**Background**

A municipal utility looks after solar fields and tall public buildings. Its crews wash panels and facades from lifts and ropes, which is slow and puts people at height. Battery aircraft come down too often to recharge. The utility will tender for a hydrogen-powered cleaning quadcopter drone, flown by a crew of two from a van. It needs 100 aircraft a year.

**Goals**

- Wash for at least 50 minutes on one filling, with 8 kg of lance and hose hanging from it.
- Lift 30 kg of equipment to a roof now and then.
- Be folded, unfolded, filled and shut off by hand, without tools.
- Land with a tool slung beneath it, up to 230 mm deep and 400 mm long.

**Constraints**

- Mass ready to fly, without payload: at most 55 kg.
- Turning propellers stay within a 3 m square landing pad.
- Folded, blades not counted: at most 800 mm wide, 1,100 mm long and 1,000 mm high.
- The utility's tool carriers have four M6 screws at 170 x 300 mm, the longer side fore and aft.
- The filling station gives hydrogen at 35 MPa.
- Flight from -40 to 50 °C, in rain and in its own spray.
- Leaked hydrogen must not gather inside.
- It must hold its heading beside a wall.
- The maker is a light-engineering shop that works metal and plastics. It neither lays up nor cuts carbon laminate, and moulds no plastic wall thicker than 4.5 mm.

# The design

**What the rotors must lift**

I budget 41 kg for the empty aircraft. With the 8 kg lance that is 49 kg, or 120 N a rotor; with 30 kg it is 71 kg, or 174 N. For gusts I want well over that, so the structure is sized for 290 N at each rotor.

Propeller size settles the power. A 1,092 mm propeller gives 106 N at 2,000 rpm for 5 N m, so 120 N takes 5.7 N m at about 2,130 rpm. Four of them need 5.1 kW at the shafts, 6.0 kW at 85 % efficiency, and 6.3 kW with fans and electronics. A 762 mm propeller would make the aircraft smaller, but it has 0.49 of the disc area and needs about 1.4 times the shaft power, 7.3 kW. The big one stays: with a 2,040 mm diagonal the discs cover 2,620 x 2,444 mm, inside the pad.

At these speeds a motor can drive the propeller directly, with no gearbox to lubricate at -40 °C. I buy a frameless outrunner rated at 5 N m lasting and 14 N m peak. Full thrust takes 5 x 290/106 = 13.7 N m. The lance already takes 5.7 N m, 14 % over the lasting figure, so a heavier motor must take its place, lasting at 5 x 135/106 = 6.4 N m for 47 kg empty, and at more for the weight that it and larger stacks and packs add. Motor temperature needs a test. Two rotors turn each way, so their torques cancel.

Two 3.5 kW air-cooled fuel cell stacks give about 6.5 kW after their converters. One large stack would be simpler, but its failure would leave only the batteries. With two, the loss of one leaves a gap of about 3 kW, or 4 kW at 47 kg empty, which two 48 V, 2.7 Ah packs cover for some four or three minutes; whether that is enough to land from the highest roof has to be worked out.

**Where a 700 mm cylinder can go**

A 19 L cylinder at 35 MPa holds about 0.45 kg of hydrogen, and is 210 mm across and 695 mm long with its neck. Laid crosswise, with a 50 mm arm folded at each end, it would make 795 mm before any clip or clearance. Slung underneath, it would take the tool's room. So it lies fore and aft, half sunk into the frame, with the stacks below it in a belly box.

The frame is a flat box, 70 mm between plates of 2.5 mm 6061, with a milled block at each corner. Carbon plates would be lighter, but the shop can't cut them. Two 10 mm bulkheads pass under the cylinder and tie left to right. At full thrust one takes at most 290 N x 0.764 m = 222 N m. Its web under the cylinder is 36 mm deep, Z = 10 x 35.8²/6 = 2,140 mm³, so 104 MPa, well under the 276 MPa at which 6061-T6 yields. The narrow strips beside its cable windows also bend locally and want a load test.

**Getting four arms past each other**

An arm is 669 mm from hinge face to rotor, and the front and rear hinge faces are only 510 mm apart. Folded level along the body, the arms of one side would collide. I roll each hinge pin 20° about the arm, so the rear arms rise as they swing forward and the front ones sink as they swing back. Their tubes cross about 160 mm apart, centre to centre.

The tubes are bought carbon, 50 x 2 mm. Where the tube leaves its clamp the moment is 290 x 0.601 = 174 N m; over 3,480 mm³ that is 50 MPa; the maker must confirm that the drilled tube stands it. A 40 mm tube would bend twice as far.

The rolled pin has a price: part of the lift tries to fold the rear arms. That is 290 x 0.66 x sin 20° = 65 N m, or 850 N over the 77 mm from pin to lock. The propeller's reaction torque adds 13 N m the same way, which brings it to about 1,020 N. The lock is a swinging stud with a toggle handle and eight disc springs, which pull 1,350 N when shut. A rigid stud would lose its pull with a few hundredths of wear; the springs keep most of it. The handle rests 15° past centre, and a spring leaf drops behind it. The rest of the moment, about 180 N m, meets the ears 58 mm apart: 3.1 kN, or 62 MPa of shear in the solid 8 mm pin.

Power leads run inside the tube, with three loose turns that give 85 mm of slack for the fold.

**Rotor and blades**

The shaft runs in two 6001 bearings 20 mm apart. The lower takes the lift; the upper slides on a wave spring. In forward flight I estimate up to 31 N m of bending, 1.55 kN at each bearing, so they are service items, good for some (5.1/1.55)³ = 36 million turns, or 280 hours.

A blade pulls 5.8 kN at 3,300 rpm. Its 8 mm shoulder screw is held above and below, which makes 58 MPa in double shear and about 450 MPa in bending, where its steel yields at 1,080. Blades are glass-filled nylon: 400 of each hand a year pay for their moulds. The root is 14 mm thick and the shop stops at 4.5 mm, so a core is moulded first and a skin over it.

**Air, gas and spray**

Air enters under the hood and through louvres in the box's sides, passes a filter, goes down through the cells and leaves by a fan through the floor. Purged hydrogen goes into that stream. A leak rises, so the hood has three 4 mm holes in its crown and a sensor beneath it. The regulator's knob and fill nipple stand out through a slot under the nose, within reach of a hand. A thermal relief between them could burn that hand, so its pipe leaves the top of the regulator and goes up through the canopy, to 156 mm above the nipple's end. A loose rubber cap keeps rain and ice out of the pipe and blows off; what rain gets past its brim falls out through the slot. The jet goes straight up, so nobody may lean over the nose while filling or shutting off, and a label beside the pipe, not drawn yet, must say so.

Payload rails lie beside the fan outlets, with M6 holes every 50 mm. Four 25 mm posts at 170 x 300 mm keep a tool 37 mm below the floor.

**Making and assembling a hundred**

Plates are laser-cut; blocks, forks and heads are milled. Large shells are vacuum-formed in ASA, because one plug is all the tooling each needs; that asks for draft and rounded edges. Small or intricate plastics are printed in nylon, and end caps and arm clips are moulded, four to an aircraft. Motor mounts come from their own extrusion. Legs are bent from 30 x 1.5 tube, two to a side in one piece.

The bottom plate takes the cylinder's end stops, blocks and bulkheads first, then walls with converters and packs, then the top plates. The keel, with stacks, fans and boards already on it, hangs from below. Hulls, legs, belly box and rails follow, then arms, cylinder, covers and propellers. The crossbars between the legs swing out of split tees, so the belly box comes off with the legs on.

**Against the brief**

- 50 minutes with 8 kg: missed with these stacks, and to be tested with larger ones. 0.45 kg of hydrogen at half efficiency gives 7.5 kWh, about 65 minutes at 41 kg empty, but the parts as drawn come to nearly 47 kg, which takes 7.4 kW where the stacks give 6.5.
- 30 kg: missed for want of a landing reserve, though met for thrust, 174 N of 290 N a rotor at 41 kg empty and 189 N at 47 kg. It draws about 11 to 12 kW, so the packs last only two to three minutes, and 8.2 to 8.9 N m a motor is well over the lasting 5, even over 6.4. This is a short hoist and no way to work, and the new motor must stand it at 52 kg empty, 9.5 N m. Flat packs would drop aircraft and load: heavier packs must hold a reserve for landing loaded on one stack, which at 52 kg empty takes 6.0 x (82/49)^1.5 + 0.3 = 13.3 kW, and the flight controller must be set to turn back when only that is left.
- 55 kg: to be weighed. The budget is 41 kg, but aluminium plates may bring it nearer 47 kg. With the lance it would then draw about 7.4 kW, more than the stacks give, and miss the 50 minutes. So stacks and converters must grow to give that and carry the weight that they, the motors and the packs gain; the hydrogen lasts 50 minutes at up to 7.5 x 0.93 x 60/50 = 8.4 kW, which flies at most 49 x (8.1/6.0)^(2/3) - 8 = 52 kg empty. The stacks already fill the length between the bulkheads, so their cells must grow taller, in a deeper belly box on longer legs; the folded height has 140 mm to spare.
- 3 m pad: met, 2.62 m.
- Folded size: met, about 720 x 960 x 860 mm of 800 x 1,100 x 1,000. Stowed blades stick out some 0.4 m at each end; slip-on holders, still to be designed, must come with each aircraft to keep them still.
- By hand: met for filling and shutting off, but missed for folding in any order on a slope. Changing the cylinder is workshop work. Arms must be folded in diagonal pairs or a side at a time; with only the front or rear pair in, it can tip on an 8° slope. Longer skids must make any order safe; their length has to be worked out.
- Tool room: met, 259 mm under the posts for 230, and 465 mm between crossbars for 400.
- Tool carriers: met, M6 at 170 x 300 mm.
- 35 MPa filling: met for pressure by cylinder, valve and nipple, all bought for it; the utility must say whether its nozzle fits the nipple.
- -40 to 50 °C: to be tested. Stacks and packs have no heater and must start warm; heaters, and warmer air for cells that may freeze in flight, have to be worked out.
- Rain, spray and leaked hydrogen: to be tested.
- Heading: not shown by the paired rotors alone. Yaw control in gusts, and the compass and satellite heading beside a wall, have to be worked out, then flown.
- The blades' flutter speed, estimated at 4,500 rpm, needs a spin test.
- 100 a year: the shop's hours have to be added up.
- The shop's limits: met for carbon, bought cut and drilled; missed at the blade root, whose skin is (14 - 4.4)/2 = 4.8 mm thick over the core's thickest part and more where the core thins. The root must come down to 13 mm, over a core at least 4 mm thick throughout.

**Open points**

Not yet in the model that follows, and all needed before its release:

- stronger motors, stacks and converters
- a deeper belly box and longer legs
- packs with a landing reserve
- room for the larger converters and packs, which the side walls no longer have
- longer skids
- heating, thinner blade roots with fuller cores, blade holders and the relief label

design.py (build123d, millimetres) builds the pieces and their assembly, and ends with product, the parts list, where each made piece names the folder of its shop programs. Its other words: bodies: what moves as one, the first standing still; joins: how the copies of a body hold; joints: a tree, each at 0 in the pose drawn; stops: copies that meet at the end of a range; followers: pushed along until they touch; springs: their two ends; cables: drawn only; order: each copy with the way it comes from, and how far; show: about six seconds of the product at work; limbs: a latch, tab or flap that bends as part of its piece; carries: the load of its use; yearly: how many are made in a year; spec: the ratings, loads, sizes and flows of such a product; drives: what moves each axis; tools: tool points with their payload; balances: it walks, flies, swims or balances; tolerances: datums, sizes and fits that matter, by piece. Part 1 of 5:

FILE: design.py
"""Hydrogen fuel cell cleaning quadcopter, 2040 mm wheelbase. The nose points to -y."""

import functools
import math
from typing import NamedTuple

from build123d import *


LOW = (Align.CENTER, Align.CENTER, Align.MIN)
HIGH = (Align.CENTER, Align.CENTER, Align.MAX)
SIDES = (1, -1)
UP, DOWN, PLUS_X, MINUS_X, PLUS_Y, MINUS_Y = (0, 0, 1), (0, 0, -1), (1, 0, 0), (-1, 0, 0), (0, 1, 0), (0, -1, 0)
PITCH = {3: 0.5, 4: 0.7, 5: 0.8, 6: 1.0, 10: 1.0, 12: 0.75, 18: 1.5}  # ISO metric; from M10 up they are fine threads
CLEAR = {3: 3.4, 4: 4.5, 5: 5.5, 6: 6.6}  # ISO 273, medium
LEAD_IN = 0.5


def sin(degrees):
    return math.sin(math.radians(degrees))


def cos(degrees):
    return math.cos(math.radians(degrees))


def tan(degrees):
    return math.tan(math.radians(degrees))


def polar(radius, degrees):
    return radius * cos(degrees), radius * sin(degrees)


def corners(x, y):
    return [(sx * x, sy * y) for sx in SIDES for sy in SIDES]


def both_sides(points):
    return [(s * x, y) for s in SIDES for x, y in points]


def at_z(points, z):
    return [(x, y, z) for x, y in points]


def mirrored(half):
    """A closed outline from its right half."""
    return [*half, *[(-x, *rest) for x, *rest in reversed(half) if x]]


def section_xz(y):
    """A sketch plane with x across and z up; it extrudes toward -y."""
    return Plane.XZ.offset(-y)


def facing(point, way):
    """A place whose z points that way."""
    return Plane(point, z_dir=way).location


def outline(points, radius=0.0, mode=Mode.ADD):
    """Adds a polygon to the open sketch; a third number on a point rounds that corner."""
    area = sum(a[0] * b[1] - b[0] * a[1] for a, b in zip(points, [*points[1:], points[0]]))
    face = Face(Wire.make_polygon([p[:2] for p in (points if area > 0 else points[::-1])]))
    for point in points:
        if r := point[2] if len(point) > 2 else radius:
            face = face.fillet_2d(r, [face.vertices().sort_by_distance(point[:2])[0]])
    add(face, mode=mode)


def turned(profile):
    """A solid of revolution about z, from (radius, z) points."""
    with BuildPart() as part:
        with BuildSketch(Plane.XZ):
            outline(profile)
        revolve(axis=Axis.Z)
    return part.part


def cut_recess(d, depth):
    """Cuts a shallow round seat with a lead-in from the open part."""
    add(turned([(0, 0), (d / 2 + LEAD_IN, 0), (d / 2, -LEAD_IN), (d / 2, -depth), (0, -depth)]), mode=Mode.SUBTRACT)


class Bore(NamedTuple):
    """A hole from a point on a face. Its kind is drill, ream, tap or seat (flat-bottomed)."""

    at: tuple
    way: tuple
    d: float
    depth: float
    kind: str
    through: bool

    @property
    def core(self):
        return round(self.d - PITCH[self.d], 1)

    @property
    def drilled_depth(self):
        return self.depth + (2 * PITCH[self.d] if self.kind == "tap" and not self.through else 0)


def drilled(points, way, d, depth, through=True):
    return [Bore(tuple(p), tuple(way), d, depth, "drill", through) for p in points]


def reamed(points, way, d, depth):
    return [Bore(tuple(p), tuple(way), d, depth, "ream", True) for p in points]


def tapped(points, way, d, depth, through=False):
    return [Bore(tuple(p), tuple(way), d, depth, "tap", through) for p in points]


def seats(points, way, d, depth):
    return [Bore(tuple(p), tuple(way), d, depth, "seat", False) for p in points]


def cut_bores(bores):
    """Cuts the holes from the open part. A blind thread has its tap drill's room under it."""
    cutters = []
    for bore in bores:
        way = Vector(bore.way)
        mouth = Plane(bore.at, z_dir=way)
        cutters.append(Solid.make_cylinder(bore.d / 2, bore.depth, mouth))
        if bore.drilled_depth > bore.depth:
            cutters.append(Solid.make_cylinder(bore.core / 2, bore.drilled_depth, mouth))
    add(cutters, mode=Mode.SUBTRACT)


# ---- Layout
WHEELBASE, ROTOR_BEARING = 2040, 41.5
ROTOR_X, ROTOR_Y = polar(WHEELBASE / 2, ROTOR_BEARING)
ARM_Z, ARM_ANGLE, ARM_LENGTH = 560, 39, 669  # the length runs from the hinge's mating face to the rotor
ROOT_X, ROOT_Y = ROTOR_X - ARM_LENGTH * cos(ARM_ANGLE), ROTOR_Y - ARM_LENGTH * sin(ARM_ANGLE)
HINGE_ROLL, FOLD = 20, 135  # the roll sinks the front arms and lifts the rear ones as they fold
QUARTERS = {"front right": (1, -1), "front left": (-1, -1), "rear right": (1, 1), "rear left": (-1, 1)}
ROTOR_POSE = (90, 87, 86, 93)


def arm_point(along, across):
    """In plan, a point of the rear right corner; across counts toward the tail."""
    return ROOT_X + along * cos(ARM_ANGLE) - across * sin(ARM_ANGLE), ROOT_Y + along * sin(ARM_ANGLE) + across * cos(ARM_ANGLE)


# ---- Centre frame
FRAME_H, PLATE_T = 70, 2.5
FRAME_LOW, FRAME_HIGH = ARM_Z - FRAME_H / 2, ARM_Z + FRAME_H / 2
FLOOR_Z, DECK_Z = FRAME_LOW - PLATE_T, FRAME_HIGH + PLATE_T
PLATE_X, DECK_INNER_X, WELL_W, WELL_L = 195, 114, 276, 660
BLOCK_FACE, BLOCK_L, BLOCK_W, BLOCK_NOSE_T, BLOCK_WALL = -22, 80, 66, 19, 6
BLOCK_BACK = BLOCK_FACE - BLOCK_L
SOCKET_AT, SOCKET_SCREW, BLOCK_SCREW_Y, NOSE_SCREW_AT = -74, 20, 26, -30
SOCKET_SCREWS = corners(SOCKET_SCREW, BLOCK_SCREW_Y)
BLOCK_LOWER_SCREWS = [(NOSE_SCREW_AT, s * BLOCK_SCREW_Y) for s in SIDES]
BLOCK_UPPER_SCREWS = BLOCK_LOWER_SCREWS + [(SOCKET_AT - SOCKET_SCREW, s * BLOCK_SCREW_Y) for s in SIDES]
SPIGOT_D, SPIGOT_L, CABLE_WAY_D, LEAD_HOLE_D, LEAD_BUSH_BORE = 36, 3, 30, 20, 16
BULKHEAD_Y, BULKHEAD_T, HORN_X, HORN_SCREWS, STRAP_SCREW_X = 246, 10, 171, (150, 164), 122
BULKHEAD_WAIST_X, BULKHEAD_FOOT_X = 132, 116
LOOM_WINDOW, VALVE_WINDOW = (97, 468, 41, 35), (0, 405, 204, 70)  # x, z, width, height
LOOM_WINDOW_R, CLINCH_HOLE_D = 9, 5.4  # the hole takes an M4 self-clinching nut
STANDOFFS, STANDOFF_AF = [(175, s * 108) for s in SIDES], 8
WALL_X, WALL_L, TAB_L, TAB_YS, TAB_PLAY = 188, 320, 20, (-140, 0, 140), 0.3
DECK_HOLE, DECK_HOLE_D, GROMMET_BORE, GROMMET_LIP = (128, 122), 16, 10, 1.5
KEEL_Z, KEEL_W, KEEL_L = 353, 232, 628
KEEL_TOP = KEEL_Z + PLATE_T
PILLAR_X, PILLAR_D, PILLAR_STUD_L, PILLAR_SPIGOT_D = 85, 13, 12, 10
RAIL_W, RAIL_H, RAIL_L, RAIL_PITCH = 20, 12, 520, 50
LOAD_POST_Y, LOAD_POST_AF, LOAD_POST_L, LOAD_POST_THREAD_L = 3 * RAIL_PITCH, 10, 25, 10  # they keep a payload off the fans' outlets
OUTLET_Y, OUTLET_D, OUTLET_L = -225, 12, 16  # the payload's socket

# ---- Shells. Canopy and chin are drawn from their common rim, which rises aft from the nose.
NOSE_Y, NOSE_Z, RIM_SLOPE = -472, 544, 15.5
RIM = Pos(0, NOSE_Y, NOSE_Z) * Rot(RIM_SLOPE, 0, 0)
SHELL_T, GASKET_T, GASKET_W, GASKET_SQUEEZE = 1.8, 3, 5, 1
CANOPY = RIM * Pos(0, 0, GASKET_T - GASKET_SQUEEZE)
CANOPY_LENGTH, CROWN_R, FLANK_H = 506, 450, 110
CROWN = [(-20, -16), (10, 11), (50, 36), (110, 61), (200, 85), (300, 96), (400, 91), (500, 70), (580, 44), (700, -5)]  # from the nose, over the rim
RIM_LINE = [(0, 0), (75, 4), (135, 22), (177, 78), (203, 175), (214, 280), (214, 360), (208, 430), (188, 510), (130, 610), (0, 660)]  # half width, from the nose
FLANK_LINE = [(0, 56), (52, 58), (98, 70), (126, 108), (128, 188), (122, 282), (113, 356), (102, 416), (84, 478), (50, 545), (0, 575)]  # the flanks, carried up to FLANK_H
CHIN_LENGTH, HULL_EDGE_R = 180, 6
CHIN_LINE = [(0, -446), (72, -443), (128, -428), (168, -382), (193, -294), (203, -195), (203, -120), (197, -52), (178, 24), (122, 118), (0, 160)]  # the chin's floor
HOOD_Y, HOOD_Z, FACET_R = -10, 604, 6
HOOD_ROWS = [  # y; half section as (x, z) from the rim to the crown
    (-30, [(224, HOOD_Z), (219, 650), (203, 684), (174, 716), (92, 743)]),
    (45, [(224, HOOD_Z), (219, 650), (201, 698), (168, 742), (90, 771)]),
    (170, [(224, HOOD_Z), (219, 650), (195, 684), (156, 716), (84, 738)]),
    (280, [(186, HOOD_Z), (180, 638), (162, 666), (128, 690), (68, 707)]),
    (350, [(146, HOOD_Z), (140, 628), (124, 648), (98, 664), (54, 676)]),
    (392, [(96, HOOD_Z), (93, 612), (85, 618), (68, 624), (38, 629)]),
]
HULL_Z, TAIL_START, TAIL_TUCK, SEAM = FLOOR_Z - SHELL_T, 268, 8, 0.5
FLOOR_NOTCH_W, FLOOR_NOTCH_Y, FLOOR_NOTCH_R = 250, 326, 20
CHIN_SCREWS = [(s * x, y) for s in SIDES for x, y in ((160, -325), (50, -425))]
TAIL_SCREWS = [(s * x, y) for s in SIDES for x, y in ((156, 282), (60, 362))]
PANEL_ROWS = [(-175, 214.5), (-120, 214), (-60, 208), (-25, 201), (5, 193)]  # y, half width at the rim
PANEL_END, PANEL_FOOT_X, PANEL_FLOOR_X, PANEL_FLOOR_Y = 184, 204, 140, 158
HOOD_SCREW_YS, HOOD_SCREW_Z, FLANK_SCREW_ROW, FLANK_SCREW_H = (60, 160), 624, 6, 18
BOSS_D, BOSS_L, COVER_HOLE_D, SEAL_WASHER_D, SEAL_WASHER_T, WASHER_SQUEEZE = 12, 13, 5, 10, 1.5, 0.3
CROWN_VENT_XS, CROWN_VENT_Y, CROWN_VENT_D = (-20, 0, 20), 54, 4  # let stray hydrogen out
GILL_YS, GILL_Z, GILL_L, GILL_W, GILL_SLANT = (8, 22, 36), 626, 30, 5, 65  # in the hood's flanks
NOSE_SCREW_X, NOSE_SCREW_Y = 76, -370  # in the canopy's crown
BUTTON_X, BUTTON_Z, BUTTON_D, BUTTON_L, BUTTON_NUT_H = -60, 565, 12, 18, 3  # in the tail
NOSE_BRACKET_Y, BRACKET_X, BRACKET_W, BRACKET_T, BRACKET_ARCH_Z, BOND_GAP = -366, 80, 12, 14, 618, 0.1
BRACKET_SCREWS = [(s * BRACKET_X, NOSE_BRACKET_Y) for s in SIDES]
GRILLE_T, GRILLE_HOLE_D, GRILLE_PITCH, GRILLE_SLOPE = 2, 7, 10, 43
BOX_W, BOX_L, BOX_Z, BOX_DRAFT, BOX_CORNER_R, BOX_EDGE_R = 284, 660, 296, 3, 44, 28
BOX_TOP = HULL_Z - SEAM
VENT_W, VENT_PITCH, VENT_COUNT = 8, 13, 11
INLET_D, INLET_PITCH, INLET_COLUMNS, INLET_ROWS, INLET_Z = 24, 27, 13, 3, 455  # in the side walls, beside the filters
LOUVRE_L, LOUVRE_H, LOUVRE_T, LOUVRE_BAYS, BAY_L, BAY_PITCH, SLATS, SLAT_PITCH, SLAT_GAP = 368, 94, 8, 4, 84, 88, 8, 10, 8
DRAINS, DRAIN_D = corners(96, 275), 4
CAMERA_Z, BEZEL_W, BEZEL_H, BEZEL_T, EYE_D, EYE_L, EYE_PITCH = 420, 112, 42, 10, 19, 16, 36
EYE_FACE = BEZEL_T - 2
CAMERA = Plane((0, -BOX_L / 2 + (BOX_TOP - CAMERA_Z) * tan(BOX_DRAFT), CAMERA_Z), x_dir=PLUS_X, z_dir=(0, -cos(BOX_DRAFT), -sin(BOX_DRAFT))).location

# ---- Arm hinge and lock: x along the arm from the mating face, +y toward the pin
TUBE_D, TUBE_WALL, TUBE_START, SLEEVE_D = 50, 2, 6, 58
TUBE_PLAY = 0.04  # ground to 50 f7, in bores of 50 H7
HINGE_X, HINGE_Y, PIN_D, PIN_L, PIN_PLAY, PIN_HEAD_D, PIN_HEAD_H = 10, 36, 8, 78, 0.05, 13, 3.5
EAR_R, EAR_GAP, FORK_H, EAR_ROOT_Y, WASHER_T = 11, 48, 68, 25, 1.6
KNUCKLE_R, WAVE_T, WAVE_GAP = 10, 0.5, 0.7  # a wave washer at each ear takes up the end play
WASHER_SEAT_D, WASHER_SEAT_DEPTH = 16.3, 1.7  # the washers lie in the knuckle while the arm goes in
KNUCKLE_H = EAR_GAP - 2 * (WASHER_T + WAVE_GAP - WASHER_SEAT_DEPTH)
FORK_SCREW, FORK_SEAT_DEPTH = 17, 7
HEAD_H, HEAD_BLOCK_L, HEAD_L, HEAD_FLANK_Y = 62, 42, 68, 39
FLUTE_XS, FLUTE_W, FLUTE_DEPTH, FLUTE_SAW_D, FLUTE_RUN = (9, 17, 25), 3, 2.5, 40, (13, 50)  # the run counts up the head's slope
CLAMP_XS, CLAMP_Y, CLAMP_SEAT_Z, SLIT_W, SLIT_SAW_D, SLIT_END_X = (50, 61), 33, 10, 2, 63, 44
KEY_SCREW_X, KEY_HOLE_D = 24, 5.2  # two screws whose tips stand in the tube's wall
LOCK_Y, LOCK_EDGE_Y, LONG_PIN_X, LONG_PIN_L, SHORT_PIN_L, PIN_FLAT = -41, -51, -11, 23, 17, 3
STUD_L, STUD_AF, STUD_THREAD_L, STUD_SLOT_W, STUD_POCKET_L, STUD_POCKET_DEPTH = 75, 7, 6, 9.5, 14.5, 17
SPACER_TAP_L = 10  # in a bought hexagon spacer
DISC_D, DISC_BORE, DISC_T, DISCS, DISCS_L, LOCK_GIVE = 9, 4.3, 1, 8, 9.75, 0.4
SHORT_PIN_X = LONG_PIN_X + STUD_L + LOCK_GIVE + 2 * PIN_FLAT
CAM_R, CAM_THROW, CAM_PAST_CENTRE, CAM_SEAT_RUN, RIB_END_X = 5, 6, 15, 5, 62.1
CAM_NOSE = Vector(polar(CAM_THROW, 180 + CAM_PAST_CENTRE))
HANDLE_L, HANDLE_FORK_L, HANDLE_HEEL_X, HANDLE_BACK, HANDLE_T, HANDLE_WEDGE, HANDLE_SAW_D = 78, 18, 14, 5, 6, 35, 80
CATCH_T, CATCH_W, CATCH_BEND_R, CATCH_START, CATCH_TIP_X, CATCH_Y, CATCH_SCREW_XS = 0.6, 10, 2.4, 37, 95, -41.8, (42, 52)
CATCH_BITE, CATCH_RAMP, CATCH_ROOT_X, CATCH_LIFT = 2.5, 20, 56, 5
LINK_SWING, HANDLE_SWING, BLADE_SWING = 22, 97, 94
CLIP_ALONG, CLIP_W, CLIP_PAD_X, CLIP_GAP, CLIP_JAW_T, CLIP_REACH = 350, 22, 222, 55, 12, 21
CLIP_SCREW_ZS, CLIP_FOOT_T, CLIP_WEB, CLIP_RIB_XS, BUMPER_X, DRAFT = (-82, -108), 3, 3, (-14, -3, 8), 9, 1

# ---- Motor pod: from the rotor's axis on the tube's, x outward
MOUNT_START, MOUNT_END, PLATFORM_Z, PLATFORM_W, WING_T, WING_W, WING_L = -88, 50, 31, 48, 7, 78, 76
LUG_W, LUG_Z, LUG_L, LUG_SCREW_Z, LUG_SCREW_XS, MOUNT_SLIT = 20, -42, 64, -35, (-22, 0, 22), 3
MOUNT_KEY_X, MOUNT_RAW_BORE = -58, TUBE_D - 0.6  # a set screw in the tube's wall stands the rotor upright
BASE_SCREWS = corners(26, 33)
BASE_D, BASE_FLANGE_T, BASE_PILOT_D, BASE_PILOT_L, LEAD_NOTCH_W, LEAD_NOTCH_X = 104, 5, 36, 2, 18, -38
STATOR_D, STATOR_BORE, STATOR_Z, STATOR_H, STATOR_TEETH, END_WINDING = 111, 62, 43, 18, 36, 4
RING_D, RING_BORE, RING_Z, RING_H, MAGNETS = 119, 112, 41, 22, 42
BEARING_D, BEARING_BORE, BEARING_W, BEARING_ZS = 28, 12, 8, (35, 55)  # 6001
BASE_TOP, GLUE_GAP = BEARING_ZS[1] + BEARING_W, 0.06
PRELOAD_D, PRELOAD_BORE, PRELOAD_H = 27.5, 22.5, 2  # a wave spring, 3 free, under the upper bearing
BELL_D, BELL_LOW, BELL_CEILING, BELL_RIM_Z, BELL_TOP, BELL_HUB_D, BELL_VENTS, BELL_VENT_D = 126, 58, 68.5, 71, 76, 50, 24, 3.5
SHAFT_SEAT_D, SHAFT_PRESS, SHAFT_HEAD_D, SHAFT_HEAD_H, SHAFT_WASHER_T = 16, 0.045, 48, 3, 2
SHAFT_TAIL = BEARING_ZS[0] + 1  # short of the inner ring's face, so that the washer clamps the rings
TRAY_START, TRAY_END, TRAY_W, TRAY_TOP, TRAY_WALL, TRAY_R = -212, -66, 46, 40, 2.5, 6
TRAY_EARS, TRAY_EAR_R = [(x, s * 26.5) for x in (-190, -125) for s in SIDES], 4.5
TRAY_SCREWS, LEAD_HOLE_X, LEAD_BUSH_L = [(-78, s * 16) for s in SIDES], -198, 8
ESC_START, ESC_END, ESC_W, ESC_H, ESC_STEP_L, ESC_STEP_Z, ESC_TERMINAL_Y = -176, -96, 30, 25, 12, 42, 6
GAP_PAD_T, GAP_PAD_SQUEEZE = 1, 0.2
COVER_TOP, COVER_BAND_TOP, COVER_SNOUT_TOP, COVER_SNOUT_X, COVER_BEVEL, COVER_EAR_T = 56, 61, 50, -90, 6, 4
COVER_BANDS, COVER_FIN_XS = ((TRAY_START + 8, 12), (COVER_SNOUT_X - 14, 10)), range(TRAY_START + 26, TRAY_START + 58, 7)  # start, length
COVER_FIN_TOP, COVER_PANEL_TOP, COVER_EAVES_Z, COVER_VAULT_W = 59.5, 57.5, 49, 32
CAP_L, CAP_WALL, CAP_FLANGE_T, CAP_PLUG_L, CAP_TAB_Z, CAP_TAB_H = 25, 2.5, 3, 6, -39, 16
CAP_SCREWS, LAMP_D, LAMP_L = [(s * 18.5, 25.5) for s in SIDES], 20, 12

# ---- Propeller, 43 x 14 inch: x along the blades
PIVOT_X, ROOT_W, ROOT_T, ROOT_BOSS_D, ROOT_DRAFT, STOP_GAP = 42, 36, 14, 31, 8, 1
BUSH_D, BUSH_L, BUSH_PRESS = 14, 12, 0.04  # ISO 2795 8 x 14 s7 x 12; a blade pulls 5.8 kN at 3300 rpm
YOKE_W, YOKE_PAD_T, YOKE_ARM_T, STOP_T, HUB_PLATE_T = 26, 6, 6, 10, 3
YOKE_SCREWS, YOKE_PAD_D, YOKE_SKIRT_GAP = corners(11, 17), 52, 0.5  # the skirt round the shaft's head stays clear of the bell
STOP_X, HUB_SLOT_L, HUB_SLOT_W = PIVOT_X - ROOT_W / 2 - STOP_GAP - STOP_T / 2, 22, 8
YOKE_TOP = BELL_TOP + YOKE_PAD_T + YOKE_ARM_T
BLADE_Z = YOKE_TOP + WASHER_T + ROOT_T / 2
HUB_PLATE_Z = BLADE_Z + ROOT_T / 2 + WASHER_T
SHOULDER_L = 25  # ISO 7379 8 x 25
BLADE_ROWS = [  # radius, leading edge, trailing edge, pitch angle, thickness, height at the pivot line
    (24, 4, -4, 0, 4, 0),
    (28, 11.5, -11.5, 0, 8, 0),
    (35, 16.5, -16.5, 0, 11, 0),
    (44, 18, -18, 0, 12, 0),
    (56, 18, -18, 0, 12, 0.3),  # the neck rises 1.5 degrees, along the line of pull and lift, and so is hardly bent
    (72, 18, -21, 3, 12, 0.8),
    (92, 20, -33, 10, 11.5, 1.7),
    (114, 24, -53, 16, 11, 3.2),
    (140, 27, -61, 18, 10.5, 4.2),
    (175, 30, -58, 17, 9.8, 4.2),
    (240, 32, -50, 13, 8.5, 3.5),
    (310, 31, -42, 10.5, 7, 3),
    (380, 26, -34, 8.5, 5.5, 2.5),
    (445, 19, -27, 7, 4, 2),
    (500, 10, -21, 6.5, 2.8, 1.5),
    (530, 3, -18, 6, 2.2, 1),
    (546, -3, -16, 6, 1.8, 1),
]
# Sections of 11 %, with their mass at 39 % of the chord, twist by 1 rad to 24 N m and keep flutter above 4500 rpm
BLADE_CAMBER, BLADE_DEPTHS = 0.04, (0, 0.53, 0.92, 1, 0.76, 0.45, 0.24, 0.13, 0)
CORE_ROWS = {  # radius: the core's two edges as shares of the chord, and its thickness
    28: (0.16, 0.84, 3), 35: (0.1, 0.9, 4), 44: (0.08, 0.92, 4.4), 56: (0.09, 0.91, 4.4), 72: (0.08, 0.9, 4.4),
    92: (0.05, 0.78, 4.2), 114: (0.03, 0.76, 4), 140: (0.03, 0.74, 3.8), 175: (0.03, 0.72, 3.5), 240: (0.04, 0.68, 3),
    310: (0.05, 0.6, 2.4), 380: (0.08, 0.5, 1.9), 445: (0.18, 0.4, 1.4),
}
CORE_HUB_D, CORE_PEG_D, CORE_PEG_RADII, CORE_PEG_CHORD = 21, 3, (140, 240, 380), 0.35
GATE_W, GATE_SCAR = 4, 0.1  # at the root's end

# ---- Landing gear
LEG_D, LEG_WALL, LEG_LEAN, LEG_BEND_R, LEG_FIT = 30, 1.5, 10.5, 68, 0.2
SOCKET_L, SOCKET_D, SOCKET_AF, SOCKET_FLANGE, SOCKET_FLANGE_T, SOCKET_FLOOR, SOCKET_SEAT_T, SOCKET_BOLT_AT = 52, 37, 34, (54, 66), 10, 8, 5, 36
SLEEVE_WALL, SKID_SLEEVE_L, SKID_SLEEVE_Y = 3, 70, 155
SKID_Z = LEG_D / 2 + SLEEVE_WALL
BAR_D, BAR_WALL, BAR_ZS = 20, 1.5, {-1: 212, 1: 240}
TEE_D, TEE_H, TEE_T, TEE_REACH, TEE_BAR_END, TEE_SLIT = 36, 54, 25, 50, 20, 1.5
TEE_BOLT_X, TEE_CLAMP_BOLT, TEE_CAP_PLAY = 33, (24, -17), 0.3
TEE_BOLTS = [(TEE_BOLT_X, 0), TEE_CLAMP_BOLT]

# ---- Fuel cell system
TANK_D, TANK_Z, TANK_FRONT, TANK_BACK, TANK_DOME, TANK_WALL, NECK_D, NECK_L = 210, 585, -257, 268, 72, 6, 34, 26
NECK_Y = TANK_FRONT - TANK_DOME - NECK_L
REGULATOR_D, REGULATOR_L, REGULATOR_PORT_X = 42, 48, 30
MANIFOLD_W, MANIFOLD_L, MANIFOLD_DROP, SERVICE_X = 64, 20, 30, 22  # shut-off and fill nipple, side by side under the chin
RELIEF_Y, RELIEF_RISE, RELIEF_BOSS_D, RELIEF_HOLE_D = NECK_Y - 27, 22, 18, 16  # the relief pipe goes up through the canopy, away from the filling hand
SERVICE_Y, SERVICE_Z, SERVICE_SLOT, KNOB_D, KNOB_H, KNOB_STEM_D = NECK_Y - REGULATOR_L / 2, 503, (84, 36), 30, 14, 8
END_STOP_W, END_STOP_T, END_STOP_H, END_STOP_FOOT, END_STOP_BEND_R, END_STOP_LEAN, END_STOP_GAP = 70, 3, 34, 36, 4, 15, 1
END_STOP_STUDS, END_STOP_STUD_D, END_PAD_D, BUMPER_T = [(s * 22, 22) for s in SIDES], 5, 20, 3
PAD_T, PAD_SQUEEZE, PAD_ARC, STRAP_W, STRAP_T, STRAP_BEND_R, STRAP_FLAT, STRAP_END_X = 6, 1.8, 150, 20, 1.5, 3, 5, 134
SADDLE_R = TANK_D / 2 + PAD_T - PAD_SQUEEZE
STACK_Y, CELLS_W, CELLS_L, CELLS_H, CELL_PITCH = 119, 200, 190, 80, 10
END_PLATE_W, END_PLATE_H, END_PLATE_T, END_POCKET_DEPTH = 228, 92, 20, 17
END_EAR_T = 15  # beside the cells, under the tie rods' nuts
STACK_Z = KEEL_TOP + END_PLATE_H / 2
TIE_RODS, TIE_ROD_L, STACK_SCREW_X = corners(107, 26), 236, 60
TIE_PLATE_W, TIE_PLATE_L, TIE_SCREW_X = 60, 46, 20
PORT_X, PORT_Z, VALVE_D, VALVE_L, VALVE_FITTING_AT = 24, 14, 20, 42, 35
PORT_D, O_RING_BORE, O_RING_CORD, O_RING_SEAT = 8, 11, 1.5, 1.15
PURGE_AT, PURGE_HOLE_D, HOSE_D = (-78, STACK_Y + 72), 10, 6  # into the rear fan's plenum
PEG_X, PEG_Z, PEG_D = 68, 22, 8
TERMINAL_X, TERMINAL_Y, FILTER_T, PLENUM_W, PLENUM_T = 93, 86, 8, 10, 9
EXHAUST_SEAL_W, EXHAUST_SEAL_T = 8, 6
FAN_D, FAN_H, FAN_THROAT_D, FAN_SCREW_CIRCLE = 172, 51, 150, 162
FAN_SCREWS = [polar(FAN_SCREW_CIRCLE / 2, a) for a in (45, 135, 225, 315)]
MODULE_W, MODULE_L, MODULE_H, MODULE_Y, MODULE_LEAD_X = 74, 94, 64, 50, 125
MODULE_SCREWS = [(s * 34, 0) for s in SIDES]  # y and z on the side wall

# ---- Boards and avionics
BOARD_W, BOARD_L, BOARD_T, BOARD_Y, BOARD_R, POST_D, POST_H = 224, 56, 1.6, 285, 5, 4.2, 8
BOARD_Z = KEEL_Z + POST_H
BOARD_SCREWS = corners(105, 22) + corners(36, 22)
POWER_PLUG_PITCH, POWER_PLUG_H, POWER_PIN_HOLE_D = 15, 30, 7.4  # AS150 pairs
POWER_PLUGS = {  # on the power board
    "rear right": (92, 8), "front right": (74, 8), "right converter": (56, 0), "right pack": (38, 0),
    "rear left": (-92, 8), "front left": (-74, 8), "left converter": (-56, 0), "left pack": (-38, 0),
}
HUB_PLUGS = {  # on the control board
    "front right": (102, 11), "rear right": (102, -12), "right converter": (89, 8), "throttle": (89, -12),
    "rear inlet": (76, 11), "flight controller": (76, -12), "pressure": (63, 11), "front purge": (63, -12),
    "payload": (50, 11), "radar": (50, -12),
    "front left": (-102, 11), "rear left": (-102, -12), "left converter": (-89, 8), "radio": (-89, -12),
    "rear purge": (-76, 11), "front inlet": (-76, -12), "hydrogen": (-63, 11), "camera": (-63, -12),
    "right lamp": (24, -21), "left lamp": (-24, -21),
}
HUB_PLUG_H = 16
AVIONICS_X, AVIONICS_Y, ANTENNA_Y, MAST_D, MAST_H, DAMPER_T = 156, -50, 62, 14, 70, 4
CONTROLLER, RADIO, RADAR, ANTENNA_D = (50, 72, 20), (56, 84, 28), (70, 16, 26), 48
RADAR_Y, SENSOR_AT, SENSOR_H = -408, (-127, 24), 138


# ================================================================ Places that several pieces share

ARMS = [Pos(sx * ROOT_X, sy * ROOT_Y, ARM_Z) * Rot(0, 0, sy * (90 - sx * (90 - ARM_ANGLE))) for sx, sy in QUARTERS.values()]
ROLLED = [arm * Rot(-sx * HINGE_ROLL, 0, 0) for arm, (sx, sy) in zip(ARMS, QUARTERS.values())]
HINGES = [rolled * Rot(180 * (sx == sy), 0, 0) for rolled, (sx, sy) in zip(ROLLED, QUARTERS.values())]
PODS = [arm * Pos(ARM_LENGTH, 0, 0) for arm in ARMS]
ROTORS = [pod * Rot(0, 0, pose) for pod, pose in zip(PODS, ROTOR_POSE)]
HALF_TURNS = [Rot(0, 0, 0), Rot(0, 0, 180)]


def spot(place, x=0.0, y=0.0, z=0.0):
    return (place * Pos(x, y, z)).position


def way_of(place, way=UP):
    return spot(place, *way) - place.position


def folded(hinge):
    """The arm's place when it is folded."""
    return hinge * Pos(HINGE_X, HINGE_Y) * Rot(0, 0, FOLD) * Pos(-HINGE_X, -HINGE_Y)


def clip_place(hinge, sx, sy):
    """On the folded tube's axis: x outward, y along the tube, z away from the clip's foot."""
    along = way_of(folded(hinge), PLUS_X)
    upright = Vector(0, -along.Z, along.Y).normalized()
    return Plane(spot(folded(hinge), CLIP_ALONG), x_dir=(sx, 0, 0), z_dir=upright * math.copysign(1, upright.Z * sy)).location


CLIPS = [clip_place(hinge, *quarter) for hinge, quarter in zip(HINGES, QUARTERS.values())]
CLIP_BACK = CLIP_PAD_X - CLIPS[0].position.X
CLIP_SKEW = math.degrees(math.asin(-way_of(folded(HINGES[0]), PLUS_X).X))
CLIP_AXIS = way_of(CLIPS[0].inverse() * HINGES[0])
CLIP_TILT = -math.degrees(math.atan(CLIP_AXIS.X / CLIP_AXIS.Z))  # the jaws lie along the tube's way in
CLIP_JAWS = Rot(0, -CLIP_TILT, 0)
CLIP_SCREWS = [tuple(spot(clip, 0, 0, z))[1:] for clip in CLIPS[::2] for z in CLIP_SCREW_ZS]  # y and z on the right side


def flank_screw(side):
    """On the canopy's flank, in the canopy's own frame, with z square to the skin."""
    (x0, y0), (x, y), (x1, y1) = RIM_LINE[FLANK_SCREW_ROW - 1:FLANK_SCREW_ROW + 2]
    foot, top = Vector(side * x, y), Vector(side * FLANK_LINE[FLANK_SCREW_ROW][0], FLANK_LINE[FLANK_SCREW_ROW][1], FLANK_H)
    return facing(foot + (top - foot) * (FLANK_SCREW_H / FLANK_H), Vector(side * (x1 - x0), y1 - y0).cross(top - foot) * side)


def hood_screw(side, y):
    """On the hood's lowest facet."""
    (x0, z0), (x1, z1) = HOOD_ROWS[1][1][:2]
    normal = Vector(side * (z1 - z0), 0, x0 - x1).normalized()
    return facing(Vector(side * (x0 - FACET_R + (x1 - x0) * (HOOD_SCREW_Z - z0) / (z1 - z0)), y, HOOD_SCREW_Z - FACET_R) + normal * FACET_R, normal)


CANOPY_SCREWS = [flank_screw(side) for side in SIDES]
HOOD_SCREWS = [hood_screw(side, y) for side in SIDES for y in HOOD_SCREW_YS]
BOSS_SINK = SHELL_T + 0.3  # of a boss's face under the skin


# ================================================================ Shells


def ring(half, place):
    """A closed row of points from its right half, starting at the far end."""
    points = [spot(place, x, y) for x, y in mirrored(half)]
    return points[len(half) - 1:] + points[:len(half) - 1]


def ruled_ends(first, second, wall=0.0, past=0.0):
    """The end faces of a ruled body between two rows, less a wall all round, carried past the first row."""
    levels = [(row[2] - row[0]).cross(row[-2] - row[0]).normalized() for row in (first, second)]
    rows = [[], []]
    for k, (a, b) in enumerate(zip(first, second)):
        for row, line, level, point in zip(rows, (first, second), levels, (a, b)):
            along = line[(k + 1) % len(line)] - line[k - 1]
            inward = level.cross(along).normalized()
            row.append(point + inward * wall / abs(inward.dot(along.cross(b - a).normalized())))
    rows[0] = [a + (a - b) * past / abs((a - b).dot(levels[0])) for a, b in zip(*rows)]
    return [Face(Wire([Edge.make_spline(row, periodic=True, parameters=list(range(len(row) + 1)))])) for row in rows]


def hollow(outer, inner):
    """The wall between two bodies whose rims lie on z = 0."""
    rims = [min(body.faces().filter_by(Plane.XY), key=lambda face: abs(face.center().Z)) for body in (outer, inner)]
    skins = [face for body, rim in zip((outer, inner), rims) for face in body.faces() if not face.is_same(rim)]
    return Solid(Shell([*skins, Face(rims[0].outer_wire(), [rims[1].outer_wire()])]))


def cover_holes(places, d=COVER_HOLE_D):
    return [bore for p in places for bore in drilled([spot(p, z=1)], way_of(p, DOWN), d, SHELL_T + 2)]


@functools.cache
def canopy_body(wall=0.0, past=0.0):
    """Steep flanks from the rim, cut off by an arched crown."""
    half = max(x for x, _ in RIM_LINE) + 30
    drop = CROWN_R - math.sqrt(CROWN_R**2 - half**2)
    with BuildPart() as canopy:
        loft(ruled_ends(ring(RIM_LINE, Pos()), ring(FLANK_LINE, Pos(0, 0, FLANK_H)), wall, past), ruled=True)
        for (y, h), (y0, h0), (y1, h1) in zip(CROWN, CROWN[:1] + CROWN, CROWN[1:] + CROWN[-1:]):
            top = h - wall * math.hypot(1, (h1 - h0) / (y1 - y0))
            with BuildSketch(section_xz(y)):
                with BuildLine():
                    ThreePointArc((-half, top - drop), (0, top), (half, top - drop))
                    Polyline((half, top - drop), (half, -half), (-half, -half), (-half, top - drop))
                make_face()
        loft(mode=Mode.INTERSECT)
    return canopy.part


def crown_screw(side):
    """On the canopy's crown over the nose bracket, in the canopy's own frame."""
    plumb = Axis((side * NOSE_SCREW_X, NOSE_SCREW_Y, TANK_Z + TANK_D), DOWN).located(CANOPY.inverse())
    return facing(*canopy_body().find_intersection_points(plumb)[0])


NOSE_SCREWS = [crown_screw(side) for side in SIDES]
CANOPY_BORES = cover_holes(CANOPY_SCREWS + NOSE_SCREWS) + drilled(  # the last lets the relief pipe through, upright
    [spot(CANOPY.inverse(), 0, RELIEF_Y, TANK_Z + TANK_D / 2)], way_of(CANOPY.inverse(), DOWN), RELIEF_HOLE_D, TANK_D / 2 - RELIEF_RISE
)


def make_canopy():
    with BuildPart() as canopy:
        add(hollow(canopy_body(), canopy_body(SHELL_T)))
        split(bisect_by=section_xz(CANOPY_LENGTH))
        cut_bores(CANOPY_BORES)
    return canopy.part


def make_canopy_gasket():
    rim, above = ring(RIM_LINE, Pos()), ring(RIM_LINE, Pos(0, 0, GASKET_T))
    with BuildPart() as gasket:
        extrude(ruled_ends(rim, above, -1)[0], amount=GASKET_T, dir=UP)
        extrude(ruled_ends(rim, above, GASKET_W - 1)[0], amount=GASKET_T, dir=UP, mode=Mode.SUBTRACT)
        split(bisect_by=section_xz(CANOPY_LENGTH - GASKET_W))
    return gasket.part


@functools.cache
def chin_body(wall=0.0, past=0.0):
    floor = RIM.inverse() * Pos(0, 0, HULL_Z)
    with BuildPart() as chin:
        loft(ruled_ends(ring(RIM_LINE, Pos()), ring(CHIN_LINE, floor), wall, past), ruled=True)
        if wall:
            split(bisect_by=Plane(floor).offset(wall))
        fillet(chin.faces().filter_by(GeomType.PLANE).sort_by(Axis.Z)[0].edges(), HULL_EDGE_R - wall)
    return chin.part


def floor_notch():
    """Lets the cylinder's ends and the hoses down through the floors of chin and tail."""
    with BuildSketch() as notch:
        RectangleRounded(FLOOR_NOTCH_W, 2 * FLOOR_NOTCH_Y, FLOOR_NOTCH_R)
    return notch.sketch


CHIN_NOTCH = Pos(0, round(spot(RIM.inverse(), 0, -FLOOR_NOTCH_Y, HULL_Z).Y) + FLOOR_NOTCH_Y)  # cut square to the rim
CHIN_SLOT_Y = round(spot(RIM.inverse(), 0, SERVICE_Y, HULL_Z).Y)
CHIN_BORES = drilled([spot(RIM.inverse(), x, y, HULL_Z) for x, y in CHIN_SCREWS + BRACKET_SCREWS], way_of(RIM.inverse()), CLEAR[4], SHELL_T)


def make_chin():
    with BuildPart() as chin:
        add(hollow(chin_body(), chin_body(SHELL_T)))
        split(bisect_by=section_xz(CHIN_LENGTH))
        extrude(CHIN_NOTCH * floor_notch(), amount=-CHIN_LENGTH, mode=Mode.SUBTRACT)
        with BuildSketch(), Locations((0, CHIN_SLOT_Y)):
            SlotOverall(*SERVICE_SLOT)
        extrude(amount=-CHIN_LENGTH, mode=Mode.SUBTRACT)
        cut_bores(CHIN_BORES)
    return chin.part


def faceted(points, wall):
    """Flat facets over a right half of points, with rounded creases."""
    with BuildPart() as body:
        ConvexPolyhedron([(s * x, y, z) for x, y, z in points for s in SIDES])
        offset(amount=FACET_R - wall, kind=Kind.ARC)
    return body.part


@functools.cache
def hood_body(wall=0.0):
    points = []
    for y, half in HOOD_ROWS:
        (x0, z0), (x1, z1) = HOOD_ROWS[1][1][:2]
        skirt = [(half[0][0] + (x0 - x1) / 2, z0 - (z1 - z0) / 2), *half[1:]]
        tail = y == HOOD_ROWS[-1][0]
        points += [(x - FACET_R, y - tail * (FACET_R + (z - HOOD_Z) * tan(BOX_DRAFT)), z - FACET_R) for x, z in skirt]
    return faceted(points, wall)


def on_facet(x, first, second, part):
    """On the level-edged facet between two (y, z) corners of a faceted body, that part of the way along it."""
    a, b = Vector(x, *first), Vector(x, *second)
    normal = Vector(PLUS_X).cross(b - a).normalized()
    return facing(a + (b - a) * part + normal * FACET_R, normal)


CROWN_FACET = [(y, half[-1][1] - FACET_R) for y, half in HOOD_ROWS[1:3]]
CROWN_VENTS = [on_facet(x, *CROWN_FACET, (CROWN_VENT_Y - CROWN_FACET[0][0]) / (CROWN_FACET[1][0] - CROWN_FACET[0][0])) for x in CROWN_VENT_XS]
HOOD_BORES = cover_holes(HOOD_SCREWS) + cover_holes(CROWN_VENTS, CROWN_VENT_D)
SKIRT_FOOT, SKIRT_TOP = (Vector(x, 0, z) for x, z in HOOD_ROWS[1][1][:2])
SKIRT_LEAN = (SKIRT_TOP - SKIRT_FOOT).get_angle(Vector(UP))
GILLS = [Pos(s * SKIRT_FOOT.X, y, GILL_Z) * Rot(0, s * SKIRT_LEAN, 0) * Plane.YZ.location for s in SIDES for y in GILL_YS]  # they rise inward, against rain


def make_hood():
    with BuildPart() as hood:
        add(hood_body())
        add(hood_body(SHELL_T), mode=Mode.SUBTRACT)
        split(bisect_by=section_xz(HOOD_Y), keep=Keep.BOTTOM)
        split(bisect_by=Plane.XY.offset(HOOD_Z))
        with BuildSketch(*GILLS):
            SlotOverall(GILL_L, GILL_W, rotation=GILL_SLANT)
        extrude(amount=GILL_L / 2, both=True, mode=Mode.SUBTRACT)
        cut_bores(HOOD_BORES)
    return hood.part


TAIL_LEVELS = ((-TAIL_TUCK / 4, HOOD_Z + (HOOD_Z - HULL_Z) / 4), (TAIL_TUCK, HULL_Z + FACET_R))  # tuck, z
STERN_FACET = [(HOOD_ROWS[-1][0] - FACET_R - tuck, z) for tuck, z in TAIL_LEVELS]
BUTTON = on_facet(BUTTON_X, *STERN_FACET, (BUTTON_Z - STERN_FACET[0][1]) / (STERN_FACET[1][1] - STERN_FACET[0][1]))


@functools.cache
def tail_body(wall=0.0):
    points = []
    for y, ((x, _), *_) in HOOD_ROWS[2:]:
        tail = y == HOOD_ROWS[-1][0]
        for tuck, z in TAIL_LEVELS:
            points.append((x - FACET_R - tuck, y - tail * (FACET_R + tuck), z))
    return faceted(points, wall)


TAIL_BORES = drilled(at_z(TAIL_SCREWS, HULL_Z), UP, CLEAR[4], SHELL_T) + cover_holes([BUTTON], BUTTON_D + 0.2)


def make_tail():
    with BuildPart() as tail:
        add(tail_body())
        add(tail_body(SHELL_T), mode=Mode.SUBTRACT)
        split(bisect_by=section_xz(TAIL_START), keep=Keep.BOTTOM)
        split(bisect_by=Plane.XY.offset(HOOD_Z - SEAM), keep=Keep.BOTTOM)
        extrude(Pos(0, 0, HULL_Z) * floor_notch(), amount=2 * SHELL_T, both=True, mode=Mode.SUBTRACT)
        cut_bores(TAIL_BORES)
    return tail.part


def add_boss(place):
    """A boss under a cover's screw."""
    with Locations(place * Pos(0, 0, -BOSS_SINK)):
        Cylinder(BOSS_D / 2, BOSS_L, align=HIGH)


def insert_hole(place):
    return seats([spot(place, z=-BOSS_SINK)], way_of(place, DOWN), 5, BOSS_L - 3)  # for an M4 heat-set insert


@functools.cache
def make_right_panel():
    """The hull between the arms. Its rear half stands proud under the hood, and the step is a gill."""
    rear_top, rear_foot = HOOD_ROWS[1][1][0][0], HOOD_ROWS[1][1][0][0] - TAIL_TUCK
    canopy_screw, hood_screws = CANOPY * flank_screw(1), HOOD_SCREWS[:2]
    with BuildPart() as panel:
        for y, x in PANEL_ROWS:
            top = NOSE_Z + (y - NOSE_Y) * tan(RIM_SLOPE)
            with BuildSketch(section_xz(y)):
                outline([(PANEL_FOOT_X, HULL_Z), (x, top), (x - SHELL_T, top), (PANEL_FOOT_X - SHELL_T, HULL_Z)])
        loft()
        with BuildSketch(section_xz(HOOD_Y)):
            outline([(rear_foot, HULL_Z), (rear_top, HOOD_Z - SEAM), (rear_top - SHELL_T, HOOD_Z - SEAM), (rear_foot - SHELL_T, HULL_Z)])
        extrude(amount=HOOD_Y - PANEL_END)
        with BuildSketch(Plane.XY.offset(HULL_Z)):
            front, rear = PANEL_FOOT_X - SHELL_T / 2, rear_foot - SHELL_T / 2
            outline([(PANEL_FLOOR_X, -PANEL_FLOOR_Y), (front, -PANEL_FLOOR_Y), (front, HOOD_Y), (rear, HOOD_Y),
                     (rear, PANEL_FLOOR_Y), (PANEL_FLOOR_X, PANEL_FLOOR_Y)])
        extrude(amount=SHELL_T)
        with BuildSketch(Plane.YZ.offset(WALL_X + PLATE_T)):  # pads from the side wall out to the arm clips
            for a, b in (CLIP_SCREWS[:2], CLIP_SCREWS[2:]):
                SlotCenterPoint((Vector(a) + Vector(b)) / 2, a, CLIP_W - 4)
        extrude(amount=CLIP_PAD_X - WALL_X - PLATE_T)
        with Locations(*[Pos(rear_top - 4, y, ARM_Z - 4) * Rot(-20, 0, 0) for y in range(22, 83, 12)]):  # louvres
            Box(16, 4, 44, mode=Mode.SUBTRACT)
        x, y, z = spot(canopy_screw, z=-BOSS_SINK - BOSS_L / 2)
        wall_x = (PANEL_FOOT_X + 3 * PANEL_ROWS[1][1]) / 4 - SHELL_T / 2
        with BuildSketch(section_xz(y)):
            outline([(wall_x, DECK_Z + 5), (wall_x + 1, z - 20), (x + 3, z), (x - 4, z - 4)])
        extrude(amount=BOSS_D / 3, both=True)
        add_boss(canopy_screw)
        for place in hood_screws:
            x, y, z = spot(place, z=-BOSS_SINK - 1)
            with BuildSketch(section_xz(y)):
                outline([(rear_top - 3, HOOD_Z - 26), (rear_top - 1.5, HOOD_Z - 4), (x + 1, HOOD_Z - 2), (x, z), (x - 9, z), (x - 9, HOOD_Z - 8)])
            extrude(amount=BOSS_D / 3, both=True)
            add_boss(place)
        cut_bores([bore for place in (canopy_screw, *hood_screws) for bore in insert_hole(place)])
        cut_bores(drilled([(CLIP_PAD_X, y, z) for y, z in CLIP_SCREWS], MINUS_X, CLEAR[4], CLIP_PAD_X - WALL_X))
        cut_bores(drilled(at_z(STANDOFFS, HULL_Z), UP, CLEAR[4], SHELL_T))
    return panel.part


def make_left_panel():
    with BuildPart() as panel:
        add(mirror(make_right_panel(), Plane.YZ, mode=Mode.PRIVATE))
    return panel.part


def make_nose_bracket():
    """A bow over the regulator, which takes the two screws in the canopy's crown."""
    half = BRACKET_X + BRACKET_W / 2
    with BuildPart() as bracket:
        with BuildSketch(section_xz(NOSE_BRACKET_Y)):
            outline(mirrored([(half, FRAME_LOW), (half, TANK_Z + TANK_D / 2)]))
            outline(mirrored([(half - BRACKET_W, FRAME_LOW - 1), (half - BRACKET_W, BRACKET_ARCH_Z - 8, 24), (0, BRACKET_ARCH_Z)]),
                    mode=Mode.SUBTRACT)
        extrude(amount=BRACKET_T / 2, both=True)
        add(CANOPY * canopy_body(BOSS_SINK + SEAM, 60), mode=Mode.INTERSECT)
        for place in NOSE_SCREWS:
            add_boss(CANOPY * place)
            cut_bores(insert_hole(CANOPY * place))
        cut_bores(seats(at_z(BRACKET_SCREWS, FRAME_LOW), UP, 5, BOSS_L - 3))  # for M4 heat-set inserts
    return bracket.part


GRILLE = CANOPY * Plane((0, CANOPY_LENGTH + BOND_GAP + GRILLE_T, 0), x_dir=PLUS_X, z_dir=MINUS_Y).location
GRILLE_OUTER = [(199, 2), (181, 30), (166, 45), (85, 71)]  # under the hood
GRILLE_INNER = [(178, 2), (135, 38), (70, 54)]  # behind the canopy's end
GRILLE_HOLES = [(184 - k * GRILLE_PITCH * cos(GRILLE_SLOPE), 14 + k * GRILLE_PITCH * sin(GRILLE_SLOPE)) for k in range(5)]


def make_intake_grille():
    """Closes the scoop between canopy and hood."""
    with BuildPart() as grille:
        with BuildSketch():
            outline(mirrored(GRILLE_OUTER))
            outline(mirrored([(GRILLE_INNER[0][0], 0), *GRILLE_INNER]), mode=Mode.SUBTRACT)
            with Locations(*both_sides(GRILLE_HOLES)):
                Circle(GRILLE_HOLE_D / 2, mode=Mode.SUBTRACT)
        extrude(amount=GRILLE_T)
    return grille.part


@functools.cache
def box_body(wall=0.0, past=0.0):
    grow = past * tan(BOX_DRAFT) - wall
    with BuildPart() as box:
        with BuildSketch(Plane.XY.offset(BOX_TOP + past)):
            RectangleRounded(BOX_W + 2 * grow, BOX_L + 2 * grow, BOX_CORNER_R + grow)
        extrude(amount=BOX_Z + wall - BOX_TOP - past, taper=BOX_DRAFT)
        fillet(box.faces().sort_by(Axis.Z)[0].edges(), BOX_EDGE_R - wall)
    return box.part


def box_vents():
    """A round field of slots under each fan."""
    with BuildSketch() as vents:
        for y in (VENT_PITCH * (k - VENT_COUNT // 2) for k in range(VENT_COUNT)):
            with Locations(*[(0, s * STACK_Y + y) for s in SIDES]):
                SlotOverall(round(2 * math.sqrt((FAN_THROAT_D / 2 - 2) ** 2 - y**2)), VENT_W)
    return vents.sketch


BOX_SIDE = Plane((BOX_W / 2 - (BOX_TOP - INLET_Z) * tan(BOX_DRAFT), 0, INLET_Z), x_dir=PLUS_Y, z_dir=(cos(BOX_DRAFT), 0, -sin(BOX_DRAFT)))
LOUVRES = [turn * BOX_SIDE.location for turn in HALF_TURNS]
INLETS = [louvre * place for louvre in LOUVRES for place in GridLocations(INLET_PITCH, INLET_PITCH, INLET_COLUMNS, INLET_ROWS)]

BOX_BORES = (
    drilled(at_z(corners(PILLAR_X, BULKHEAD_Y), BOX_Z), UP, PILLAR_SPIGOT_D + 1, SHELL_T)
    + drilled([spot(CAMERA, k * EYE_PITCH, 0, 0.5) for k in (-1, 0, 1)], way_of(CAMERA, DOWN), EYE_D + 1, SHELL_T + 1)
    + drilled([spot(CAMERA, s * EYE_PITCH / 2, 0, 0.5) for s in SIDES], way_of(CAMERA, DOWN), CLEAR[3], SHELL_T + 1)
    + drilled(at_z(DRAINS, BOX_Z), UP, DRAIN_D, SHELL_T)
    + drilled([(0, OUTLET_Y, BOX_Z)], UP, OUTLET_D + 0.2, SHELL_T)
    + cover_holes(INLETS, INLET_D)
)


def make_belly_box():
    with BuildPart() as box:
        add(box_body())
        add(box_body(SHELL_T, 10), mode=Mode.SUBTRACT)
        extrude(Pos(0, 0, BOX_Z) * box_vents(), amount=2 * SHELL_T, both=True, mode=Mode.SUBTRACT)
        cut_bores(BOX_BORES)
    return box.part


def make_inlet_louvre():
    """Its slats fall outward at 45 degrees, shed spray and keep fingers out; z points away from the box."""
    with BuildPart() as louvre:
        with BuildSketch(), Locations((0, -LOUVRE_T / 2)):
            RectangleRounded(LOUVRE_L, LOUVRE_H, 8)
        extrude(amount=LOUVRE_T)
        chamfer(louvre.faces().sort_by(Axis.Z)[-1].edges(), 2)
        with BuildSketch(), GridLocations(BAY_PITCH, SLAT_PITCH, LOUVRE_BAYS, SLATS):
            Rectangle(BAY_L, SLAT_GAP)
        extrude(amount=2 * LOUVRE_T, dir=(0, -sin(45), cos(45)), mode=Mode.SUBTRACT)
    return louvre.part


def make_camera_bezel():
    with BuildPart() as bezel:
        with BuildSketch():
            SlotOverall(BEZEL_W, BEZEL_H)
        extrude(amount=BEZEL_T)
        fillet(bezel.faces().sort_by(Axis.Z)[-1].edges(), 3)
        with Locations((0, 0, BEZEL_T)), GridLocations(EYE_PITCH, 0, 3, 1):
            CounterSinkHole((EYE_D + 0.2) / 2, EYE_D / 2 + 2.5, counter_sink_angle=90)
        cut_bores(seats([(s * EYE_PITCH / 2, 0, 0) for s in SIDES], UP, 2.3, BEZEL_T - 1.5))
    return bezel.part


# ================================================================ Centre frame


def block_screws(points):
    """In plan, those screws of the two right corner blocks."""
    return [(x, s * y) for s in SIDES for x, y in (arm_point(*p) for p in points)]


HORN_POINTS = [(x, s * BULKHEAD_Y) for s in SIDES for x in HORN_SCREWS]
STRAP_POINTS = [(STRAP_SCREW_X, s * BULKHEAD_Y) for s in SIDES]
UNDER_SOCKET = [(SOCKET_AT + x, y) for x, y in SOCKET_SCREWS]
PLATE_EAR = [  # over a corner block, from the side rail round to the lock's side
    (PLATE_X, arm_point(0, -BLOCK_W / 2)[1] - (arm_point(0, -BLOCK_W / 2)[0] - PLATE_X) * tan(ARM_ANGLE)),
    arm_point(BLOCK_FACE - SEAM, -BLOCK_W / 2),
    arm_point(BLOCK_FACE - SEAM, BLOCK_W / 2),
]
DOME_REACH = math.hypot(TANK_DOME * cos(END_STOP_LEAN), TANK_D / 2 * sin(END_STOP_LEAN))  # square to a stop's wall
END_STOP_AT = (DOME_REACH + END_STOP_GAP + BUMPER_T) / cos(END_STOP_LEAN) - (TANK_Z - FRAME_LOW) * tan(END_STOP_LEAN)
END_STOPS = [Pos(0, y, FRAME_LOW) * turn * Pos(0, END_STOP_AT) for y, turn in zip((TANK_BACK, TANK_FRONT), HALF_TURNS)]
STOP_STUDS = [tuple(spot(stop, *stud))[:2] for stop in END_STOPS for stud in END_STOP_STUDS]
BOTTOM_BORES = (
    drilled(at_z(CHIN_SCREWS + TAIL_SCREWS, PLATE_T), DOWN, CLINCH_HOLE_D, PLATE_T)
    + drilled(at_z(STOP_STUDS, PLATE_T), DOWN, END_STOP_STUD_D, PLATE_T)
)


def tab_slots(sides):
    with Locations(*[(s * (WALL_X + PLATE_T / 2), y) for s in sides for y in TAB_YS]):
        Rectangle(PLATE_T + TAB_PLAY, TAB_L + TAB_PLAY, mode=Mode.SUBTRACT)


def make_bottom_plate():
    nose = [(70, -433), (122, -418), (158, -374), (180, -296), (186, -272)]
    tail = [(172, 268), (132, 342), (82, 376)]
    with BuildPart() as plate:
        with BuildSketch():
            outline(mirrored([*nose, *[(x, -y) for x, y in reversed(PLATE_EAR)], *PLATE_EAR, *tail]), 4)
            RectangleRounded(WELL_W, WELL_L, 30, mode=Mode.SUBTRACT)
            with Locations(*both_sides(HORN_POINTS + block_screws(BLOCK_LOWER_SCREWS + UNDER_SOCKET))):
                Circle(CLEAR[5] / 2, mode=Mode.SUBTRACT)
            with Locations((0, SERVICE_Y)):
                SlotOverall(*SERVICE_SLOT, mode=Mode.SUBTRACT)
            with Locations(*BRACKET_SCREWS, *both_sides(STANDOFFS)):
                Circle(CLEAR[4] / 2, mode=Mode.SUBTRACT)
            with Locations(*corners(161, 58)):
                SlotOverall(96, 24, rotation=90, mode=Mode.SUBTRACT)
            tab_slots(SIDES)
        extrude(amount=PLATE_T)
        cut_bores(BOTTOM_BORES)
    return plate.part


def make_top_plate():
    rear = [*PLATE_EAR, (DECK_INNER_X, BULKHEAD_Y + STRAP_W / 2 + 2)]
    with BuildPart() as plate:
        with BuildSketch():
            outline([*rear, *[(x, -y) for x, y in reversed(rear)]], 4)
            with Locations(*HORN_POINTS, *STRAP_POINTS, *block_screws(BLOCK_UPPER_SCREWS)):
                Circle(CLEAR[5] / 2, mode=Mode.SUBTRACT)
            with Locations(*STANDOFFS):
                Circle(CLEAR[4] / 2, mode=Mode.SUBTRACT)
            with Locations(*[(DECK_HOLE[0], s * DECK_HOLE[1]) for s in SIDES]):
                Circle(DECK_HOLE_D / 2, mode=Mode.SUBTRACT)
            with Locations(*block_screws([(SOCKET_AT + 8, 0)])):
                Circle(19, mode=Mode.SUBTRACT)
            tab_slots([1])
        extrude(amount=PLATE_T)
    return plate.part


WALL_MODULE_SCREWS = [(s * MODULE_Y + y, z) for s in SIDES for y, z in MODULE_SCREWS]
WALL_CLIP_NUTS = [(y, z - ARM_Z) for y, z in CLIP_SCREWS]
WALL_BORES = drilled(at_z(WALL_CLIP_NUTS, PLATE_T), DOWN, CLINCH_HOLE_D, PLATE_T)


def make_side_wall():
    with BuildPart() as wall:
        with BuildSketch():
            Rectangle(WALL_L, FRAME_H)
            with Locations(*[(y, 0) for y in TAB_YS]):
                Rectangle(TAB_L, FRAME_H + 2 * PLATE_T)
            with Locations(*WALL_MODULE_SCREWS):
                Circle(CLEAR[4] / 2, mode=Mode.SUBTRACT)
            with Locations(*[(s * MODULE_Y, 0) for s in SIDES]):
                Circle(24, mode=Mode.SUBTRACT)
        extrude(amount=PLATE_T)
        cut_bores(WALL_BORES)
    return wall.part


def block_bores(side):
    """The fork's four screws are rolled about the arm, which gives the block its hand."""
    fork = [spot(Rot(-side * HINGE_ROLL, 0, 0), BLOCK_FACE, y, z) for y, z in corners(FORK_SCREW, FORK_SCREW)]
    return (
        tapped(at_z(BLOCK_UPPER_SCREWS, FRAME_H / 2), DOWN, 5, 11)
        + tapped(at_z(BLOCK_LOWER_SCREWS + UNDER_SOCKET, -FRAME_H / 2), UP, 5, 11)
        + tapped(fork, MINUS_X, 6, 12)
        + drilled([(BLOCK_BACK, 0, 0)], PLUS_X, LEAD_HOLE_D, BLOCK_WALL + 4)
    )
